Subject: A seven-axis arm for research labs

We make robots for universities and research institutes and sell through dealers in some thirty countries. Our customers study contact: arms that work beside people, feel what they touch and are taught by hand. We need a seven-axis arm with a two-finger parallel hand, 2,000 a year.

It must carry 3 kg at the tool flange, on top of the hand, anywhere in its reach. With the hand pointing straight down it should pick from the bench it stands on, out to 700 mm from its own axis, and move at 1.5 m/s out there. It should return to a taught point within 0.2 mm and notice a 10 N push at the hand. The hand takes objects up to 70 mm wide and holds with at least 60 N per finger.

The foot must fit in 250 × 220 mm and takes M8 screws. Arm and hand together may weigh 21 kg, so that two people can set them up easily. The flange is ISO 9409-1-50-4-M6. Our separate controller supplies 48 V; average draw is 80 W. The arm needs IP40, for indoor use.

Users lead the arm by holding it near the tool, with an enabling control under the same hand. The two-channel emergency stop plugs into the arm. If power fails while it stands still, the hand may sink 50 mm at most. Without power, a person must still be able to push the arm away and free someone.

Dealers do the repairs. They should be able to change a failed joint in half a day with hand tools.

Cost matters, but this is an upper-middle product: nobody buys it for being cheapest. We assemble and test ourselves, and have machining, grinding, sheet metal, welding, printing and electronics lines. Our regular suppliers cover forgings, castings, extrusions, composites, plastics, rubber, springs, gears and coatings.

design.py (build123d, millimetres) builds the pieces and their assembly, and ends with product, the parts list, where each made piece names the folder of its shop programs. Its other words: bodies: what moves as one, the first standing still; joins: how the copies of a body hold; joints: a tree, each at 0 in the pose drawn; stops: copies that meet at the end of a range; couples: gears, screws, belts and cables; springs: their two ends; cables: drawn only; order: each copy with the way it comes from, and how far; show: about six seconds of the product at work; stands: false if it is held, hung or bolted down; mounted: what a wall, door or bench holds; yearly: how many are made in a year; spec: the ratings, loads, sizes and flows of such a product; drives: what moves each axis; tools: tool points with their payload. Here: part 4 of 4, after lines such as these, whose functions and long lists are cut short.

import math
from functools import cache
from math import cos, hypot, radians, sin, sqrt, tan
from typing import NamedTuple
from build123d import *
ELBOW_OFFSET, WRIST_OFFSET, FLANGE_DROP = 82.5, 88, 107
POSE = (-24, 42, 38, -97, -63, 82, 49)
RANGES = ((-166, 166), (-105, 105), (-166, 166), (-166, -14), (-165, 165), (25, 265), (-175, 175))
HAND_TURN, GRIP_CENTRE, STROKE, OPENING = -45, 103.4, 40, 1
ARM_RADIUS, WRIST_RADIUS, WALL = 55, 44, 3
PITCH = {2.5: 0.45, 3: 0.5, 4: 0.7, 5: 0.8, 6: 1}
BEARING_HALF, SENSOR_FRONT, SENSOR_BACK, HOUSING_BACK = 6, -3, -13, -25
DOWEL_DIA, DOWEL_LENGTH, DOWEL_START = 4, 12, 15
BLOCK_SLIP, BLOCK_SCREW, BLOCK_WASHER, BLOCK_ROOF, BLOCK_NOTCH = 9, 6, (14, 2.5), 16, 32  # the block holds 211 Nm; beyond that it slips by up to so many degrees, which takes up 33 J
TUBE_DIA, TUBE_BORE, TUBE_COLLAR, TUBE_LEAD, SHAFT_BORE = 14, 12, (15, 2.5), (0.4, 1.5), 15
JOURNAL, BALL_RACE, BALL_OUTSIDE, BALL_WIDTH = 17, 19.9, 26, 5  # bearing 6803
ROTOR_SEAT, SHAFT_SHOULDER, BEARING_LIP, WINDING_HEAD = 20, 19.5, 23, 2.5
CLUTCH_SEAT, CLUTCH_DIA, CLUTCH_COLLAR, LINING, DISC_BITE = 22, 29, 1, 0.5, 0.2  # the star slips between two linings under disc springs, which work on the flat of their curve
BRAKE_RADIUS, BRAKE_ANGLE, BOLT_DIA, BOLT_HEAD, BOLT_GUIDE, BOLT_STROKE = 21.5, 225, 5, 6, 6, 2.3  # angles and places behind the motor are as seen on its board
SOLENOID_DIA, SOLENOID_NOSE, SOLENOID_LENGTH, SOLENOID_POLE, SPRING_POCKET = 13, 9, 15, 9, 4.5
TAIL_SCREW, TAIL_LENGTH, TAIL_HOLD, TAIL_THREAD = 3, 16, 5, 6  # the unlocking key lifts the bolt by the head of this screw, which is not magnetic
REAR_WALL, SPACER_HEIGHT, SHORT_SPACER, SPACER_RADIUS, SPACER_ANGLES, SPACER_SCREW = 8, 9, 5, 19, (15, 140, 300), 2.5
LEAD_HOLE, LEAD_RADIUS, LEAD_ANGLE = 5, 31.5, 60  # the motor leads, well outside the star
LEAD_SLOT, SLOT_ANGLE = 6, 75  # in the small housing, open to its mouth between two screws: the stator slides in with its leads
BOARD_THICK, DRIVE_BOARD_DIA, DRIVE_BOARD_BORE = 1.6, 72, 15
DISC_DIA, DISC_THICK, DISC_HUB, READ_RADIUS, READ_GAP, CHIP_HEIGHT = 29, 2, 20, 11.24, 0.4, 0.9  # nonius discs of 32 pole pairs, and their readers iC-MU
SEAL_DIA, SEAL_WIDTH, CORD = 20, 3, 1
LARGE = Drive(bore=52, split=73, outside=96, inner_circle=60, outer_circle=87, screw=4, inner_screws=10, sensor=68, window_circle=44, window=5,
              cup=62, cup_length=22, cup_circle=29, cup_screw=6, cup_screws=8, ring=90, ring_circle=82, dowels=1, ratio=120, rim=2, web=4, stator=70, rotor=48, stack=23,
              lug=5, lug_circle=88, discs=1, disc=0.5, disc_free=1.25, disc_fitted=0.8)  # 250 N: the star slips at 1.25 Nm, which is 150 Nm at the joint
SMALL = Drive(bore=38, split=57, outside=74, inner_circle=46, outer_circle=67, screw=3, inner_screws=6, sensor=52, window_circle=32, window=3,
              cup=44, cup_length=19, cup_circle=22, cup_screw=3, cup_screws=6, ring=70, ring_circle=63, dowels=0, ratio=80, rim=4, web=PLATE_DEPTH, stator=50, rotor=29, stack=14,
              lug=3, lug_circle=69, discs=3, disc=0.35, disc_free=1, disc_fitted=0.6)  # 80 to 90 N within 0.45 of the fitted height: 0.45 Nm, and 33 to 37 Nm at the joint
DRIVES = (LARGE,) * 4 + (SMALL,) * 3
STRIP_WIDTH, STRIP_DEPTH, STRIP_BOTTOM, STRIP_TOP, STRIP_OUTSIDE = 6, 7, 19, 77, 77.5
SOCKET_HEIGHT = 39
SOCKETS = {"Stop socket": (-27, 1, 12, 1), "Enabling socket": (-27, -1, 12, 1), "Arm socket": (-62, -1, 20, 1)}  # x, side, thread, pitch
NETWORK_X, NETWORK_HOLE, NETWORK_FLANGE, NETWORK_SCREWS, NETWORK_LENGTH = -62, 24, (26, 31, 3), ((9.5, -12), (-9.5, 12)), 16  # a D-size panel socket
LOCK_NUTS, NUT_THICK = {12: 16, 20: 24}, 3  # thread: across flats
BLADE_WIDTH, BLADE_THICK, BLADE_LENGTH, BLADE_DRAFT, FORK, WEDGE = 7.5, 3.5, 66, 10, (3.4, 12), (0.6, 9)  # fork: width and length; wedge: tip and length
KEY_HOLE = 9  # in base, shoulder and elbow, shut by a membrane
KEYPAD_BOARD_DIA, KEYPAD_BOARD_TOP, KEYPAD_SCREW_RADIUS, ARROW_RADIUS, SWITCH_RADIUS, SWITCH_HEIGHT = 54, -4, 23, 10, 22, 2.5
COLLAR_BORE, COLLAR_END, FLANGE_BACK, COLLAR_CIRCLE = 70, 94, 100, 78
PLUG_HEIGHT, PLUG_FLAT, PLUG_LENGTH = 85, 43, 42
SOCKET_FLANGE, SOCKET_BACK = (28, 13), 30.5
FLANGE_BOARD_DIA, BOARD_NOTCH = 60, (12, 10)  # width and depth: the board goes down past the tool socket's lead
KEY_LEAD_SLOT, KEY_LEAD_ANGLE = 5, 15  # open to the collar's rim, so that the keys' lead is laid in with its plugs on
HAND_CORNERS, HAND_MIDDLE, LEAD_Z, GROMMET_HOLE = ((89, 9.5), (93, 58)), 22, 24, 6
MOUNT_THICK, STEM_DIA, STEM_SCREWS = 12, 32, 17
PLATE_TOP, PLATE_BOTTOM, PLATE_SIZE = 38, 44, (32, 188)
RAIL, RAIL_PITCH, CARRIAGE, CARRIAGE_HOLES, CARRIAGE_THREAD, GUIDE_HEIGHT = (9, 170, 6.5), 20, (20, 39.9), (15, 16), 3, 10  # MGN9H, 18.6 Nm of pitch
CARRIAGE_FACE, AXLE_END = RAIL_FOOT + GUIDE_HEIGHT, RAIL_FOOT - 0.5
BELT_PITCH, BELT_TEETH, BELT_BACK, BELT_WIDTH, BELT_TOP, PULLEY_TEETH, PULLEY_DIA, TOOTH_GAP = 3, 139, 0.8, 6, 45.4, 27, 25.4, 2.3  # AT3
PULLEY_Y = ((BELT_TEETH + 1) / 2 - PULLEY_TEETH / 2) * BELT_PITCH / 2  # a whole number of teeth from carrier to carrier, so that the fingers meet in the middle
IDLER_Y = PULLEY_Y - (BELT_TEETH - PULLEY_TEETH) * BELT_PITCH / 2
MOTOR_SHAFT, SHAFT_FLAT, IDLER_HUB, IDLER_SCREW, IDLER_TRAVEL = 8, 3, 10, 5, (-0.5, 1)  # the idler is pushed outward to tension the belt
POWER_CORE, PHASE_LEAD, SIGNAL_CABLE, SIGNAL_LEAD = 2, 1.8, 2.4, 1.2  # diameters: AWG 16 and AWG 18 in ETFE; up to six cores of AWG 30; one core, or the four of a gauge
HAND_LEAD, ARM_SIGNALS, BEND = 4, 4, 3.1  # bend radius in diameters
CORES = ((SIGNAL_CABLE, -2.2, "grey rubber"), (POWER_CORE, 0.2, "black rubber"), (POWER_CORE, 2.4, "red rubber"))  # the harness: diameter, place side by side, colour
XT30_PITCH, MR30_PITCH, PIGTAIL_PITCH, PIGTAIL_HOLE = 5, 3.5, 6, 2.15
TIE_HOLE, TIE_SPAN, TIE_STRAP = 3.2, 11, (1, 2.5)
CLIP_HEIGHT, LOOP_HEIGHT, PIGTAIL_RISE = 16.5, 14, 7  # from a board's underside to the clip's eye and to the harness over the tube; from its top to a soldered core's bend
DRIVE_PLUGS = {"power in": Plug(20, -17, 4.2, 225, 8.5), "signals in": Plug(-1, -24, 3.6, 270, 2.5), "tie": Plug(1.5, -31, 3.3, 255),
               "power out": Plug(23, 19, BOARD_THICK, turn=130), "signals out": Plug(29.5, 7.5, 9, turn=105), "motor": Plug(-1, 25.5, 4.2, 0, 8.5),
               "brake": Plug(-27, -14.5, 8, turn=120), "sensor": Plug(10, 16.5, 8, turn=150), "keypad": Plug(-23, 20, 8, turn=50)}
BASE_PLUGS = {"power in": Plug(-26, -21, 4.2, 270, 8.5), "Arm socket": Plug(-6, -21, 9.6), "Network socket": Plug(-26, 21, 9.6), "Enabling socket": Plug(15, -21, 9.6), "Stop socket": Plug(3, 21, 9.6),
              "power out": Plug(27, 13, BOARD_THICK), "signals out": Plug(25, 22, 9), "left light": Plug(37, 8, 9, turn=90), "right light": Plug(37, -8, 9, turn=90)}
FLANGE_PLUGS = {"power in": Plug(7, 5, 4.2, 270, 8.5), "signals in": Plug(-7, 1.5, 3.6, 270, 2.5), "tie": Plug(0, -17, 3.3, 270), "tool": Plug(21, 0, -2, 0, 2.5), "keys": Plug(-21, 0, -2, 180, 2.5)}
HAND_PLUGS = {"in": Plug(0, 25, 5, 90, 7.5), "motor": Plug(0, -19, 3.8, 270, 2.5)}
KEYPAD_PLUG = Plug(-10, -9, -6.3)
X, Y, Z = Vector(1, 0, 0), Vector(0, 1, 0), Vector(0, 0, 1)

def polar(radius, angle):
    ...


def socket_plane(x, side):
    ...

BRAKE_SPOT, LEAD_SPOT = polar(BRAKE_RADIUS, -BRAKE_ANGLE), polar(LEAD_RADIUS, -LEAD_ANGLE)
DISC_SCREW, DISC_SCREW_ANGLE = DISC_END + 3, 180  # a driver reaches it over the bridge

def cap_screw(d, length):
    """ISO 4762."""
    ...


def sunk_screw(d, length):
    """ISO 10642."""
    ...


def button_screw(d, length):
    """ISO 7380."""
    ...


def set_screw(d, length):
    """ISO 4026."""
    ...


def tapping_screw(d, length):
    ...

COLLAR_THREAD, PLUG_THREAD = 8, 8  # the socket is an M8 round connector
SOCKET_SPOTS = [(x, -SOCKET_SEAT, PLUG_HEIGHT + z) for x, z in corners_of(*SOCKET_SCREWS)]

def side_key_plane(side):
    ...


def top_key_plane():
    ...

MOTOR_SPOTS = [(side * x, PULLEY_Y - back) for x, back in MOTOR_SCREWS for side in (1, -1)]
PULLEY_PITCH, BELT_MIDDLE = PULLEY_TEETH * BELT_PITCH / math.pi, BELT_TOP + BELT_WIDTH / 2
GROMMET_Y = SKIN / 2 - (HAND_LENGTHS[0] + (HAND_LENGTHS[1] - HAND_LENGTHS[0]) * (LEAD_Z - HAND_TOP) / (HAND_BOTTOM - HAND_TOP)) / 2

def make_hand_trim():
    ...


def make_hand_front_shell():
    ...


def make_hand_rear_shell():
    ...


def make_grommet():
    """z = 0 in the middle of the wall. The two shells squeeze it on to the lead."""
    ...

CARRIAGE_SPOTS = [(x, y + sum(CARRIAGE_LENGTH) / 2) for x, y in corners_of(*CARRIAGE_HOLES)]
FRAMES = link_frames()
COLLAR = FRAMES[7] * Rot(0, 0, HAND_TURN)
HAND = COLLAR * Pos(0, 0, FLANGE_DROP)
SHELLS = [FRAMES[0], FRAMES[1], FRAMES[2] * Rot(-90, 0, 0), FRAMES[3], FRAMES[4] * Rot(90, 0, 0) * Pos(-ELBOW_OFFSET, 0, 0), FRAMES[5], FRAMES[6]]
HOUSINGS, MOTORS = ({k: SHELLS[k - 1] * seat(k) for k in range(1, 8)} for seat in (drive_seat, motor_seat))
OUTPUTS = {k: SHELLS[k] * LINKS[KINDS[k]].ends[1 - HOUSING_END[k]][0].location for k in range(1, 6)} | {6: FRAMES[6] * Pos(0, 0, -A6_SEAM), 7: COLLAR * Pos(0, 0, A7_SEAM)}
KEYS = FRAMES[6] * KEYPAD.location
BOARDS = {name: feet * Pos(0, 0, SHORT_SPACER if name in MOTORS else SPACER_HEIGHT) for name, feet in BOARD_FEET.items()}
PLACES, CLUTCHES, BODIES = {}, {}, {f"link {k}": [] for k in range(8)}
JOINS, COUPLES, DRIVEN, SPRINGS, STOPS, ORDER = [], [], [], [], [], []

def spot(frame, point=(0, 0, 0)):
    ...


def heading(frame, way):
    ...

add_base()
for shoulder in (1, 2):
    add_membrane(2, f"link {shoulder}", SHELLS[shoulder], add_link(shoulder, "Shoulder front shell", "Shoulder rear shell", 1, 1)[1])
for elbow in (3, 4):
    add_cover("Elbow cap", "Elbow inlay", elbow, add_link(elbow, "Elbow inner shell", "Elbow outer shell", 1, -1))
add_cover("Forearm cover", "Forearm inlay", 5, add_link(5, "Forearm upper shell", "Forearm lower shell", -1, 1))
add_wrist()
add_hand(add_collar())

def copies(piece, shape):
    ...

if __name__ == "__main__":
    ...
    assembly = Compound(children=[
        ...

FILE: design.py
        *copies("Hand front shell", make_hand_front_shell()),  # Hand front shell
        *copies("Hand rear shell", make_hand_rear_shell()),  # Hand rear shell
        *copies("Hand trim", make_hand_trim()),  # Hand trim
        *copies("Grommet", make_grommet()),  # Grommet
        *copies("Screw M2.5x6", cap_screw(2.5, 6)),  # Screw M2.5x6
        *copies("Sunk screw M5x16", sunk_screw(5, 16)),  # Sunk screw M5x16
        *copies("Screw M6x12", cap_screw(6, 12)),  # Screw M6x12
        *copies("Screw M4x16", cap_screw(4, 16)),  # Screw M4x16
        *copies("Screw M4x25", cap_screw(4, 25)),  # Screw M4x25
        *copies("Screw M3x25", cap_screw(3, 25)),  # Screw M3x25
        *copies("Screw M5x12", cap_screw(5, 12)),  # Screw M5x12
        *copies("Screw M4x12", cap_screw(4, 12)),  # Screw M4x12
        *copies("Screw M4x14", cap_screw(4, 14)),  # Screw M4x14
        *copies("Screw M3x12", cap_screw(3, 12)),  # Screw M3x12
        *copies("Screw M3x16", cap_screw(3, 16)),  # Screw M3x16
        *copies("Screw M3x20", cap_screw(3, 20)),  # Screw M3x20
        *copies("Screw M4x10", cap_screw(4, 10)),  # Screw M4x10
        *copies("Screw M4x8", cap_screw(4, 8)),  # Screw M4x8
        *copies("Tapping screw 2.2x6.5", tapping_screw(2.2, 6.5)),  # Tapping screw 2.2x6.5
        *copies("Screw M3x8", cap_screw(3, 8)),  # Screw M3x8
        *copies("Screw M3x10", cap_screw(3, 10)),  # Screw M3x10
        *copies("Tapping screw 2.9x9.5", tapping_screw(2.9, 9.5)),  # Tapping screw 2.9x9.5
        *copies("Sunk screw M3x10", sunk_screw(3, 10)),  # Sunk screw M3x10
        *copies("Sunk screw M4x12", sunk_screw(4, 12)),  # Sunk screw M4x12
        *copies("Set screw M4x8", set_screw(4, 8)),  # Set screw M4x8
        *copies("Screw M5x14", cap_screw(5, 14)),  # Screw M5x14
        *copies("Tapping screw 2.2x9.5", tapping_screw(2.2, 9.5)),  # Tapping screw 2.2x9.5
        *copies("Screw M2.5x5", cap_screw(2.5, 5)),  # Screw M2.5x5
        *copies("Screw M2.5x10", cap_screw(2.5, 10)),  # Screw M2.5x10
        *copies("Screw M3x6", cap_screw(3, 6)),  # Screw M3x6
        *copies("Sunk screw M3x6", sunk_screw(3, 6)),  # Sunk screw M3x6
        *copies("Button screw M3x6", button_screw(3, 6)),  # Button screw M3x6
        *copies("Sunk screw M3x16", sunk_screw(3, 16)),  # Sunk screw M3x16
        *copies("Set screw M3x3", set_screw(3, 3)),  # Set screw M3x3
    ])


# ================================================================ product
def made(material, finish, *pieces):
    return {piece: {"folder": piece.lower().replace(" ", "_"), "material": material, "finish": finish} for piece in pieces}


def bought(name, finish, material=None, grams=None, threads=None):
    return {key: value for key, value in dict(bought=name, finish=finish, material=material, grams=grams, threads=threads).items() if value}


def thread(male, d, start, end, pitch=None):
    return {"male": male, "d": d, "pitch": pitch or PITCH[d], "from": list(start), "to": list(end)}


def tapped(spots, d, start, end):
    return [thread(False, d, (x, y, start), (x, y, end)) for x, y in spots]


def panel_socket(name, finish, grams, d, pitch):
    return bought(name, finish, "brass", grams, [thread(True, d, (0, 0, 0), (0, 0, -9), pitch)])


def drive_units(size, d, gear, motor, grams):
    """Bearing and gear are made to order for this drive, with these flanges and holes."""
    bearing = f"crossed roller bearing {d.bore} x {d.outside} x 12, sealed, with mounting holes"
    gear = f"strain wave gear set, size {gear}, {d.ratio}:1, hollow"
    return {f"{size} bearing outer ring": bought(bearing, "steel", "steel", grams[0]), f"{size} bearing inner ring": bought(bearing, "steel", "steel", grams[1]),
            f"{size} circular spline": bought(gear, "blackened steel", "steel", grams[2]), f"{size} flexspline": bought(gear, "steel", "steel", grams[3]),
            f"{size} wave generator": bought(gear, "steel", "steel", grams[4]),
            f"{size} stator": bought(f"frameless brushless motor {motor}", "copper", "steel", grams[5]), f"{size} rotor": bought(f"frameless brushless motor {motor}", "blackened steel", "steel", grams[6]),
            f"{size} gauge foil": bought(f"strain gauge foil, 8 grids in a full bridge of 350 ohm, {d.bore - 1} across", "#c8862a plastic", "PET"),
            f"{size} disc spring": bought(f"disc spring {CLUTCH_SEAT + 0.2} x {CLUTCH_DIA} x {d.disc}, free height {d.disc_free}", "blackened steel", "spring steel") | {"flexible": True},
            f"{size} O-ring": {"bought": f"ORING {d.room}x{CORD}"}}


WHITE, DARK, SATIN = "#f2f2f4 paint", "#2b2a30 plastic", "aluminium"
STANDARDS = {"Screw": "ISO4762", "Sunk screw": "ISO10642", "Button screw": "ISO7380", "Set screw": "ISO4026", "Tapping screw": "TAPPING", "Dowel pin": "ISO2338"}  # machine screws are class 12.9 where they carry torque, and all are set with threadlocker
GEARMOTOR = "worm gear motor with encoder, 24 V 20 W, 1.9 Nm, 3.7 Nm peak, 38 rpm"
GUIDE = f"linear guide MGN9H, rail {RAIL[1]} with two long carriages"
IDLER = f"timing idler AT3, {PULLEY_TEETH} teeth, on ball bearings, hub tapped M{IDLER_SCREW}"
PIECES = {
    **made("aluminium A380", WHITE, "Base front", "Base rear", "Shoulder front shell", "Shoulder rear shell", "Elbow inner shell", "Elbow outer shell",
           "Forearm lower shell", "Forearm upper shell", "Wrist inner shell", "Wrist outer shell"),
    **made("aluminium 6061-T6", WHITE, "Foot plate", "Collar"),
    **made("rubber EPDM", DARK, "Base band", "Elbow cap", "Forearm cover", "Wrist bumper"),
    **made("aluminium 6061-T6", SATIN, "Large gear housing", "Forearm gear housing", "Small gear housing", "Large hub", "Forearm hub", "Flat hub", "Large bearing plate", "Small bearing plate",
           "Large motor housing", "Small motor housing", "Tool flange", "Hand mount", "Hand plate", "Rail riser", "Finger carrier", "Finger"),
    **made("aluminium 7075-T6", SATIN, "Large torque sensor", "Small torque sensor"),
    **made("stainless steel 420", "steel", "Large cable tube", "Small cable tube"),
    **made("alloy steel 42CrMo4", "steel", "Large rotor shaft", "Small rotor shaft"),
    **made("alloy steel 42CrMo4", "steel", "Brake star"),
    **made("free-cutting steel 11SMnPb30", "nickel", "Brake bolt"),
    **made("spring steel", "steel", "Brake spring"),
    **made("FR4", "green", "Drive board", "Base board", "Keypad board", "Flange board", "Hand board"),
    **made("PC-ABS", "#f2f2f4 plastic", "Elbow inlay", "Forearm inlay", "Grip top", "Grip bottom", "Hand front shell", "Hand rear shell"),
    **made("PC-ABS", DARK, "Keypad bezel"),
    **made("PC-ABS", "#e0242c plastic", "Unlock key"),
    **made("silicone", "#37363c plastic", "Keypad keys"),
    **made("TPU", "black plastic", "Fingertip"),
    **made("alloy steel 42CrMo4", "blackened steel", "Stop block"),
    **made("aluminium 5052-H32", SATIN, "Hand trim"),
    **drive_units("Large", LARGE, 25, "70 x 23, 48 V, 1.2 Nm, 0.11 Nm/A", (245, 170, 190, 50, 90, 245, 120)),
    **drive_units("Small", SMALL, 17, "50 x 14, 48 V, 0.27 Nm, 0.08 Nm/A", (140, 115, 85, 25, 35, 90, 20)),
    "Rotor bearing inner ring": {"bought": "BEARING 6803"},
    "Rotor bearing outer ring": {"bought": "BEARING 6803"},
    "Bevelled ring": bought(f"bevelled retaining ring for a bore of {BALL_OUTSIDE}", "blackened steel", "spring steel") | {"flexible": True},
    "Encoder shim": bought(f"shim washer {JOURNAL} x {SHAFT_SHOULDER}, from a set of 0.1 to 0.7 in steps of 0.05", "steel", "spring steel"),
    "Stop washer": bought(f"heavy washer for M{BLOCK_SCREW}, {BLOCK_WASHER[0]} x {BLOCK_WASHER[1]}, hardened", "blackened steel", "steel"),
    "Lip seal": bought("radial lip seal 14 x 20 x 3", "black rubber", "rubber NBR", 1),
    "Clutch lining": bought(f"friction washer {CLUTCH_SEAT} x {CLUTCH_DIA} x {LINING}", "bronze", "phosphor bronze"),
    "Retaining ring": bought(f"light spiral retaining ring for a shaft of {CLUTCH_SEAT}", "blackened steel", "spring steel") | {"flexible": True},
    "Motor encoder disc": bought(f"nonius magnet disc {DISC_DIA}, 32 and 31 pole pairs, on a hub with bore {JOURNAL}", "dark grey plastic", "steel", 7),
    "Link encoder disc": bought(f"nonius magnet disc {DISC_DIA}, 32 and 31 pole pairs, on a hub with bore {TUBE_DIA}", "dark grey plastic", "steel", 10,
                                [thread(False, 3, (DISC_HUB / 2, 0, DISC_SCREW), (TUBE_DIA / 2, 0, DISC_SCREW))]),
    "Brake solenoid": bought(f"tubular pull solenoid {SOLENOID_DIA} x {SOLENOID_LENGTH}, conical pole, 96 ohm, 48 V: 3 N at 24 W to pull in, 1.5 W to hold", "zinc steel", "steel", 12),
    **{piece: bought(f"hexagon spacer M2.5 x {height}, male and female", "brass", "brass", 1, [thread(True, SPACER_SCREW, (0, 0, 0), (0, 0, -5)), thread(False, SPACER_SCREW, (0, 0, height), (0, 0, 1))])
       for piece, height in (("Spacer", SPACER_HEIGHT), ("Short spacer", SHORT_SPACER))},
    "Cable clip": bought("stand-off with a cable tie, stud M2.5", "white plastic", "PA6", 1, [thread(True, SPACER_SCREW, (0, 0, 0), (0, 0, -5))]),
    "Cable tie": bought(f"cable tie {TIE_STRAP[1]} wide", "black plastic", "PA6") | {"flexible": True},
    "Membrane plug": bought(f"membrane plug for a hole of {KEY_HOLE}", "#e4e4e6 plastic", "silicone"),
    "Light strip": bought("RGB LED light bar 58 x 6, 5 V 0.6 W", "white plastic", "PC", 3),
    "Arm socket": panel_socket("M23 panel socket, 48 V 20 A with signal pins", "nickel", 60, 20, 1),
    "Stop socket": panel_socket("M12 panel socket, 4 pins", "nickel", 15, 12, 1),
    "Enabling socket": panel_socket("M12 panel socket, 4 pins", "nickel", 15, 12, 1),
    "Network socket": bought("RJ45 panel socket, D size, with a tapped flange", "black plastic", "zinc", 20, tapped(NETWORK_SCREWS, 3, -WALL, -WALL - NETWORK_FLANGE[2])),
    **{f"Lock nut M{d}": bought(f"lock nut M{d} x 1 for a panel socket", "nickel", "brass", threads=[thread(False, d, (0, 0, 0), (0, 0, NUT_THICK), 1)]) for d in LOCK_NUTS},
    "Tool socket": bought("M8 socket with a rear flange, 8 pins", "black plastic", "brass", 12, [thread(True, PLUG_THREAD, (0, -PLUG_FLAT - 9, PLUG_HEIGHT), (0, -PLUG_FLAT - 3, PLUG_HEIGHT), 1),
                          *(thread(False, 2.5, (x, -sqrt(COLLAR_BORE ** 2 / 4 - x * x), z), (x, -SOCKET_BACK, z)) for x, _, z in SOCKET_SPOTS)]),
    "Hand plug": bought("M8 cable plug with coupling nut, 8 pins", "black plastic", "PA6", 9, [thread(False, PLUG_THREAD, (0, 0, 3), (0, 0, 10.5), 1)]),
    "Keypad light": bought("light pipe 9 with a collar", "white plastic", "PC", 1),
    "Side key": bought("three-position enabling key 27 x 14, two contacts, with JST SH sockets", DARK, "PC", 4),
    "Top key": bought("push key 18 x 9, with JST SH sockets", DARK, "PC", 2),
    "Gearmotor": bought(GEARMOTOR, "zinc steel", "steel", 150, tapped(MOTOR_SPOTS, 3, PLATE_TOP, PLATE_TOP - 6)),
    "Gearmotor shaft": bought(GEARMOTOR, "steel", "steel", 10),
    "Rail": bought(GUIDE, "steel", "steel", 64),
    "Carriage": bought(GUIDE, "steel", "steel", 26, tapped(CARRIAGE_SPOTS, 3, CARRIAGE_FACE, CARRIAGE_FACE - CARRIAGE_THREAD)),
    "Pulley": bought(f"timing pulley AT3, {PULLEY_TEETH} teeth, bore {MOTOR_SHAFT} with a flat", SATIN, "aluminium", 9, [thread(False, 4, (PULLEY_DIA / 2, 0, BELT_MIDDLE), (SHAFT_FLAT, 0, BELT_MIDDLE))]),
    "Idler": bought(IDLER, SATIN, "aluminium", 10),
    "Idler hub": bought(IDLER, "steel", "steel", 5, tapped([(0, 0)], IDLER_SCREW, PLATE_BOTTOM, AXLE_END)),
    "Belt": bought(f"timing belt AT3 x {BELT_WIDTH}, {BELT_TEETH * BELT_PITCH} long, steel cords for 330 N", "#a02838 plastic", "TPU", 6),
    "Washer": {"bought": f"ISO7089 M{IDLER_SCREW}"},
    "Grommet": bought(f"cable grommet {HAND_LEAD} x {GROMMET_HOLE}", "black rubber", "rubber EPDM"),
    **{piece: {"bought": f"{STANDARDS[kind]} {size}"} for piece in PLACES for kind, _, size in [piece.rpartition(" ")] if kind in STANDARDS},
    f"Sunk screw M{TAIL_SCREW}x{TAIL_LENGTH}": bought(f"ISO10642 M{TAIL_SCREW}x{TAIL_LENGTH}", "stainless steel", "stainless steel 316"),
    **{f"Dowel pin {d.lug}x{DOWEL_LENGTH}": bought(f"hardened dowel pin ISO 8734, {d.lug} x {DOWEL_LENGTH}, 60 HRC", "steel", "bearing steel 100Cr6") for d in (LARGE, SMALL)},
}


def hinge(name, on, moves, frame, **more):
    return {"name": name, "type": "hinge", "on": on, "moves": moves, "at": spot(frame), "axis": heading(frame, Z), **more}


def finger_slide(name, moves, way):
    return {"name": name, "type": "slide", "on": "link 7", "moves": moves, "at": spot(HAND, (0, 0, CARRIAGE_FACE)), "axis": heading(HAND, way), "range": [-OPENING, STROKE - OPENING]}


def brake_slide(k):
    return {"name": f"A{k} brake", "type": "slide", "on": f"link {k - 1}", "moves": f"A{k} bolt", "at": spot(MOTORS[k], (*BRAKE_SPOT, DRIVES[k - 1].wall_front)),
            "axis": heading(HOUSINGS[k], -Z), "range": [0, BOLT_STROKE]}


def brakes(lift):
    return {"move": {f"A{k} brake": lift for k in range(1, 8)}, "seconds": 0.2}


def run(k, frame, *points):
    """Corners of a cable on link k."""
    return [(f"link {k}", (frame * Pos(*point)).position) for point in points]


def from_plug(k, board, plug, free=0, aside=0):
    """The back of a plug, and the first corner of its lead if that is free so far. aside: the lead's place along the row of pins."""
    way = Z * math.copysign(1, plug.z) if plug.heading is None else X.rotate(Axis.Z, plug.heading)
    back = Vector(plug[:3]) + way * plug.length + X.rotate(Axis.Z, plug.turn if plug.heading is None else plug.heading + 90) * aside
    return run(k, BOARDS[board] if board in BOARDS else board, back, *[back + way * free] * bool(free))


def cable(d, corners, finish="black rubber"):
    """Straight from corner to corner, with a bend at each."""
    ways = [(b - a).normalized() for (_, a), (_, b) in zip(corners, corners[1:])]
    stations = [(*corners[0], ways[0])]
    for (body, corner), before, after in zip(corners[1:], ways, ways[1:]):
        reach = BEND * d * tan(radians(before.get_angle(after)) / 2)
        stations += [(body, corner - before * reach, before), (body, corner + after * reach, after)] if reach > 0.1 else []
    stations.append((*corners[-1], ways[-1]))
    return {"d": d, "finish": finish, "through": [[body, [round(v, 2) for v in point], [round(v, 4) for v in way]] for body, point, way in stations]}


def pair(corners, frame):
    """Two leads side by side, along x of the frame."""
    return [cable(SIGNAL_LEAD, [(body, point + Vector(heading(frame, X)) * side) for body, point in corners], finish) for side, finish in ((0.7, "red rubber"), (-0.7, "black rubber"))]


def beside(corners, side):
    """Corners that keep the offset side, which turns with each bend."""
    ways = [(b - a).normalized() for (_, a), (_, b) in zip(corners, corners[1:])]
    sides = [side]
    for before, after in zip(ways, ways[1:]):
        sides.append(sides[-1] - (before + after) * (sides[-1].dot(after) / (1 + before.dot(after))))
    return [(body, point + (a + b) / 2) for (body, point), a, b in zip(corners, sides[:1] + sides, sides + sides[-1:])]


def diagonal(out, y):
    """A point of an elbow link, out from the axis of A4 toward the crank."""
    return ELBOW_OFFSET - out / sqrt(2), y, -out / sqrt(2)


HARNESS_WAYS = {0: ((14, 37, 33),), 1: ((0, 0, -140), (-8, -45, -70)), 2: ((0, -42, 0),), 3: ((0, 0, -ELBOW_OFFSET), diagonal(70, 32), diagonal(42, 62)), 4: (diagonal(0, 41), diagonal(64, 41)),
                5: ((0, 0, -225), (0, 55, -170), (0, 75, -105)), 6: ((0, 0, 17), (28, 22, 9)),
                7: ((0, 0, 72), *((*polar(radius, angle), z) for radius, angle, z in ((20, 150, 72), (24, 90, 72), (25, 30, 72), (26, -30, 72), (26, -90, 72), (26, -150, 73), (27, 170, 75), (32, 125, 77))))}  # in the collar it is coiled
TIE_FREE = 11.5


def to_inlet(k, board, way, core):
    """A core of the harness on link k: along the corners way, through the tie, and into its plug."""
    plugs, (d, place, _) = FLANGE_PLUGS if board == "flange" else DRIVE_PLUGS, core
    plug = from_plug(k, board, plugs["signals in"]) if d == SIGNAL_CABLE else from_plug(k, board, plugs["power in"], 0, math.copysign(XT30_PITCH / 2, place - 1))
    return (plug + beside(from_plug(k, board, plugs["tie"], TIE_FREE) + way[::-1], Vector(heading(BOARDS[board], X.rotate(Axis.Z, plugs["tie"].heading + 90))) * place))[::-1]


def from_outlet(k, board, core):
    """A core of the harness, from its plug or its soldered hole up to its first bend."""
    plugs, (d, place, _) = BASE_PLUGS if board == "base" else DRIVE_PLUGS, core
    if d == SIGNAL_CABLE:
        return from_plug(k, board, plugs["signals out"], BEND * d + 0.1)
    return from_plug(k, board, plugs["power out"], PIGTAIL_RISE, math.copysign(PIGTAIL_PITCH / 2, place - 1))


def harness(k, core):
    """From the board of drive k through its clip, loose down the tube and the next link, and through the next board's tie."""
    (d, place, finish), frame = core, BOARDS[k] * Rot(0, 0, SPACER_ANGLES[0])
    eye = [(SPACER_RADIUS + 5, place, CLIP_HEIGHT)] * (d != SIGNAL_CABLE) + [(SPACER_RADIUS - 4, place, CLIP_HEIGHT)]
    loop = from_outlet(k - 1, k, core) + run(k - 1, frame, *eye, (0, place, LOOP_HEIGHT), (0, place, 0))
    way = run(k, OUTPUTS[k], (0, 0, SENSOR_FRONT)) + run(k, SHELLS[k] if k < 7 else COLLAR, *HARNESS_WAYS[k])
    return cable(d, loop + to_inlet(k, k + 1 if k < 7 else "flange", way, core), finish)


def phase_lead(k, n):
    """From the winding through its hole or slot and the board's notch to the motor's plug."""
    d, plug, (out, along) = DRIVES[k - 1], DRIVE_PLUGS["motor"], polar(1.05, 120 * n)
    frame, level = MOTORS[k] * Rot(0, 0, -LEAD_ANGLE), d.stator_back + LEAD_SLOT + out
    in_slot = run(k - 1, MOTORS[k] * Rot(0, 0, -SLOT_ANGLE), (d.stator / 2, along, level), (LEAD_RADIUS + 0.5 + out, along, level))
    start = run(k - 1, frame, (LEAD_RADIUS + out, along, d.stator_back)) if d is LARGE else in_slot + run(k - 1, frame, (LEAD_RADIUS + out, along, d.wall_back))
    return cable(PHASE_LEAD, start + run(k - 1, frame, (LEAD_RADIUS + out, along, d.board - plug.z)) + from_plug(k - 1, k, plug, 0, MR30_PITCH * (0, 1, -1)[(n + 1) % 3]), "yellow rubber")


def drive_cables(k):
    """The harness to the next board, and the leads of motor, brake and torque sensor. The sensor's lead lies in a slack turn in the hub's bore."""
    d, plugs, top, over = DRIVES[k - 1], DRIVE_PLUGS, 13.5, SENSOR_FRONT + 9
    coil = Vector(*polar(BRAKE_RADIUS, BRAKE_ANGLE), SOLENOID_LENGTH - SHORT_SPACER) + X.rotate(Axis.Z, BRAKE_ANGLE - 90) * (BLADE_WIDTH / 2 + 1)
    tube = Vector(plugs["sensor"][:2]).normalized() * (TUBE_BORE / 2 - 1.2)
    mouth = Vector(tube.X, -tube.Y)
    slack = [mouth.rotate(Axis.Z, 72 * n) * 2.2 + Z * over for n in (1, 2, 3, 4)]
    return [*(harness(k, core) for core in CORES), *(phase_lead(k, n) for n in range(3)),
            *pair(from_plug(k - 1, k, plugs["brake"], 3.5) + run(k - 1, BOARDS[k], coil + Z * 6.5, coil), BOARDS[k] * Rot(0, 0, BRAKE_ANGLE)),
            cable(SIGNAL_LEAD, from_plug(k - 1, k, plugs["sensor"], top - plugs["sensor"].z) + run(k - 1, BOARDS[k], tube + Z * top, tube)
                  + run(k, MOTORS[k], mouth + Z * over, *slack, slack[-1] - Z * (over - SENSOR_FRONT - 0.3)), "white rubber")]


def base_cables():
    rise = SOCKET_HEIGHT - spot(BOARDS["base"])[2]
    cables = [cable(core[0], from_outlet(0, "base", core) + to_inlet(0, 1, run(0, FRAMES[0], *HARNESS_WAYS[0]), core), core[2]) for core in CORES]
    for piece, (x, side, *_) in (SOCKETS | {"Network socket": (NETWORK_X, 1)}).items():
        plug, wall = BASE_PLUGS[piece], FRAMES[0] * socket_plane(x, side).location
        cables.append(cable(ARM_SIGNALS if piece == "Arm socket" else 3, run(0, wall, (0, 0, -NETWORK_LENGTH if piece == "Network socket" else -9)) + from_plug(0, "base", plug, rise - plug.z)[::-1]))
        if piece == "Arm socket":
            cables += [cable(POWER_CORE, run(0, wall, (-n * XT30_PITCH / 2, -5, -9), (-n * XT30_PITCH / 2, -5, -14)) + from_plug(0, "base", BASE_PLUGS["power in"], 5, n * XT30_PITCH / 2)[::-1], finish)
                       for n, finish in ((1, "red rubber"), (-1, "black rubber"))]
    for side, plug in ((1, "left light"), (-1, "right light")):
        cables.append(cable(SIGNAL_CABLE, run(0, FRAMES[0], (3.5, side * (STRIP_OUTSIDE - STRIP_DEPTH), 28)) + from_plug(0, "base", BASE_PLUGS[plug], 8)[::-1]))
    return cables


def wrist_cables():
    """The leads of the tool socket and the keys cross under the flange board to its far side, so that they are plugged in with the flange lifted.
    As it goes down, the first lies in the board's notch and the second in the collar's slot. The keys are plugged on from outside."""
    keypad, board, under = KEYS * Pos(0, 0, KEYPAD_BOARD_TOP - BOARD_THICK), BOARDS["flange"], FLANGE_PLUGS["tool"].z
    left, right = (run(7, COLLAR * side_key_plane(side).location, (0, 0, -7)) for side in (-1, 1))
    top, way_out = run(7, COLLAR * top_key_plane().location, (0, 1, -5), (0, -6, -11)), Y.rotate(Axis.Z, KEY_LEAD_ANGLE)
    loop, stem = GROMMET_Y - BEND * HAND_LEAD - 1, STEM_DIA / 2 + 3.5
    return [cable(SIGNAL_CABLE, from_plug(6, 7, DRIVE_PLUGS["keypad"], 9) + from_plug(6, keypad, KEYPAD_PLUG, 9)[::-1]),
            cable(SIGNAL_CABLE, from_plug(7, "flange", FLANGE_PLUGS["tool"], 7.5) + run(7, board, (31, -15, under), (6, -15, under - 2), (0, FLANGE_BOARD_DIA / 2 - BOARD_NOTCH[1], under)) + run(7, COLLAR, (0, -SOCKET_BACK, PLUG_HEIGHT))),
            cable(SIGNAL_CABLE, from_plug(7, "flange", FLANGE_PLUGS["keys"], 7.5) + run(7, board, (-31, 15, under), (-5, 15, under - 2))
                  + run(7, COLLAR, *(way_out * reach + Z * (PLUG_HEIGHT + 1) for reach in (16, WRIST_RADIUS + 10))) + left),
            cable(SIGNAL_CABLE, left + run(7, COLLAR, (0, 63, 82)) + right), cable(SIGNAL_LEAD, left + top[::-1]), cable(SIGNAL_LEAD, top + right),
            cable(HAND_LEAD, run(7, COLLAR, (0, -PLUG_FLAT - PLUG_LENGTH, PLUG_HEIGHT), (0, loop, PLUG_HEIGHT), (0, loop, FLANGE_DROP + LEAD_Z)) + from_plug(7, "hand", HAND_PLUGS["in"])),
            cable(POWER_CORE, from_plug(7, "hand", HAND_PLUGS["motor"], 4) + run(7, HAND, (stem, -12, 26), (stem, 26, 26), (12, 26, 26)), "red rubber")]

# Supply: 48 V, 8 A and 12.5 A for a second, from the controller, at the arm socket; the controller has its 10 A fuse, and earths the arm by the socket's shell.
# Harness: two loose cores of 1.3 mm2 with XT30 plugs (15 A, 30 A peak), and a six-core (CAN, two stop channels, two enabling channels) with JST GH plugs, from each board to the next.
# Its plugs pass the tubes. Clip and tie hold it at both ends, and between them its cores twist freely; behind A7 it is coiled in the collar, which also lets the tool flange be lifted.
# Rails: each drive board makes 12 V, 0.3 A for its gate drivers, 5 V, 0.3 A for its encoders and from that 3.3 V; the base board 5 V and 3.3 V; the flange and hand boards 3.3 V, the hand board also 24 V, 1.6 A.
# Motors A1 to A7: a three-phase bridge of 100 V MOSFETs with a shunt in each leg, by three leads of 0.8 mm2 and an MR30 plug (15 A); the gears pass on 71% and 62% of the torque.
# A1 to A4: 10.7 A peak for 1.17 Nm, and 40 V between the phases at full speed. A5 to A7: 4.1 A for 0.33 Nm, and 39 V.
# Brakes: a low-side switch with a diode, by a pair of leads: 48 V, 0.5 A for 50 ms to pull in, one after another, and pulsed to 0.12 A to hold. The key frees A1, A2 and A4 without power.
# Encoders: an iC-MU under each drive board reads the disc on the rotor shaft, another on top the disc on the cable tube. Torque sensors: a bridge amplifier, by the white lead through the tube.
# Stop: one contact of the stop socket switches 48 V, the other the return, each with its own fuse. The base board reports it at once and the drives ramp down; two comparators then cut,
# without software, channel B (the brakes' feed) after 0.5 s and channel A (the gate drivers' supply) after 0.7 s. Either cuts the tool socket. If the supply fails at speed, the clutches slip.
# The brakes always fall first: the loss of A cuts B on the base board and each solenoid on its own board, whose gate drivers run on for 0.15 s. Both contacts, both channels and each 12 V are read back.
# Enabling: the grip's side keys close two channels, one to the return and one to 48 V, wired through to the controller like the enabling and network sockets. The top key is an input of the flange board.
# Light strips: red, green and blue, 5 V 120 mA, switched by the base board. Keypad: CAN and 3.3 V from the board of A7. The CAN bus is terminated on the base board and the flange board.
# Hand: 48 V, 1 A and CAN from the tool socket, by the hand lead; an H-bridge on the hand board drives the gear motor and reads its encoder.
CABLES = [*base_cables(), *(lead for k in range(1, 8) for lead in drive_cables(k)), *wrist_cables()]

product = {
    "name": "Seven-axis research arm with parallel hand",
    "yearly": 2000,
    "pieces": PIECES,
    "bodies": BODIES,
    "joins": JOINS,
    "joints": [  # the controller keeps the ranges; just beyond them every axis meets its stop pins
        *(hinge(f"A{k}", f"link {k - 1}", f"link {k}", HOUSINGS[k], range=[limit - POSE[k - 1] for limit in RANGES[k - 1]], after={f"A{k} brake": BOLT_STROKE}) for k in range(1, 8)),
        finger_slide("grip", "finger 1", Y),
        finger_slide("second finger", "finger 2", -Y),
        hinge("pulley", "link 7", "pulley", HAND * Pos(0, PULLEY_Y, BELT_TOP)),
        hinge("idler", "link 7", "idler", HAND * Pos(0, IDLER_Y, BELT_TOP)),
        *(hinge(f"A{k} rotor", f"link {k - 1}", f"A{k} rotor", HOUSINGS[k] * Pos(0, 0, DRIVES[k - 1].stator_front)) for k in range(1, 8)),
        *(brake_slide(k) for k in range(1, 8)),
        *(hinge(f"A{k} clutch", f"A{k} rotor", f"A{k} star", HOUSINGS[k] * Pos(0, 0, DRIVES[k - 1].star_back), after={f"A{k} brake": BOLT_STROKE}, holds_by=CLUTCHES[k]) for k in range(1, 8)),
    ],
    "stops": STOPS,
    "springs": SPRINGS,
    "couples": COUPLES,
    "drives": DRIVEN,
    "tools": [{"on": "Hand mount-1", "at": spot(HAND), "payload_kg": 3}],
    "cables": CABLES,
    "order": ORDER,
    "show": [
        brakes(BOLT_STROKE),
        {"move": {"A1": -10, "A2": -30, "A3": -38, "A4": -25, "A5": 63, "A6": 52, "A7": -20, "grip": STROKE - OPENING}, "seconds": 1.3},
        {"move": {"A2": -5, "A4": -30, "A6": 82}, "seconds": 0.8},
        {"move": {"grip": 14}, "seconds": 0.6},
        {"move": {"A1": 75, "A2": -45, "A3": -20, "A4": -15, "A6": 28, "A7": 50}, "seconds": 1.3},
        {"move": {"A2": -5, "A3": -38, "A4": -30, "A6": 82}, "seconds": 0.8},
        {"move": {"grip": STROKE - OPENING}, "seconds": 0.5},
        {"move": {f"A{k}": 0 for k in range(1, 8)} | {"grip": 0}, "seconds": 1.4},
        brakes(0),
    ],
    "stands": False,
    "mounted": ["Foot plate-1"],
    "spec": {"grams": 17800 + 730, "volts": 48, "watts": 80, "ip": 40,  # that of the arm; the hand's slot is open
             "mates": [["Tool flange-1", "PCD 50"], ["Tool flange-1", "M6"]], "loads": [{"on": "Hand mount-1", "newtons": 30}]},
}
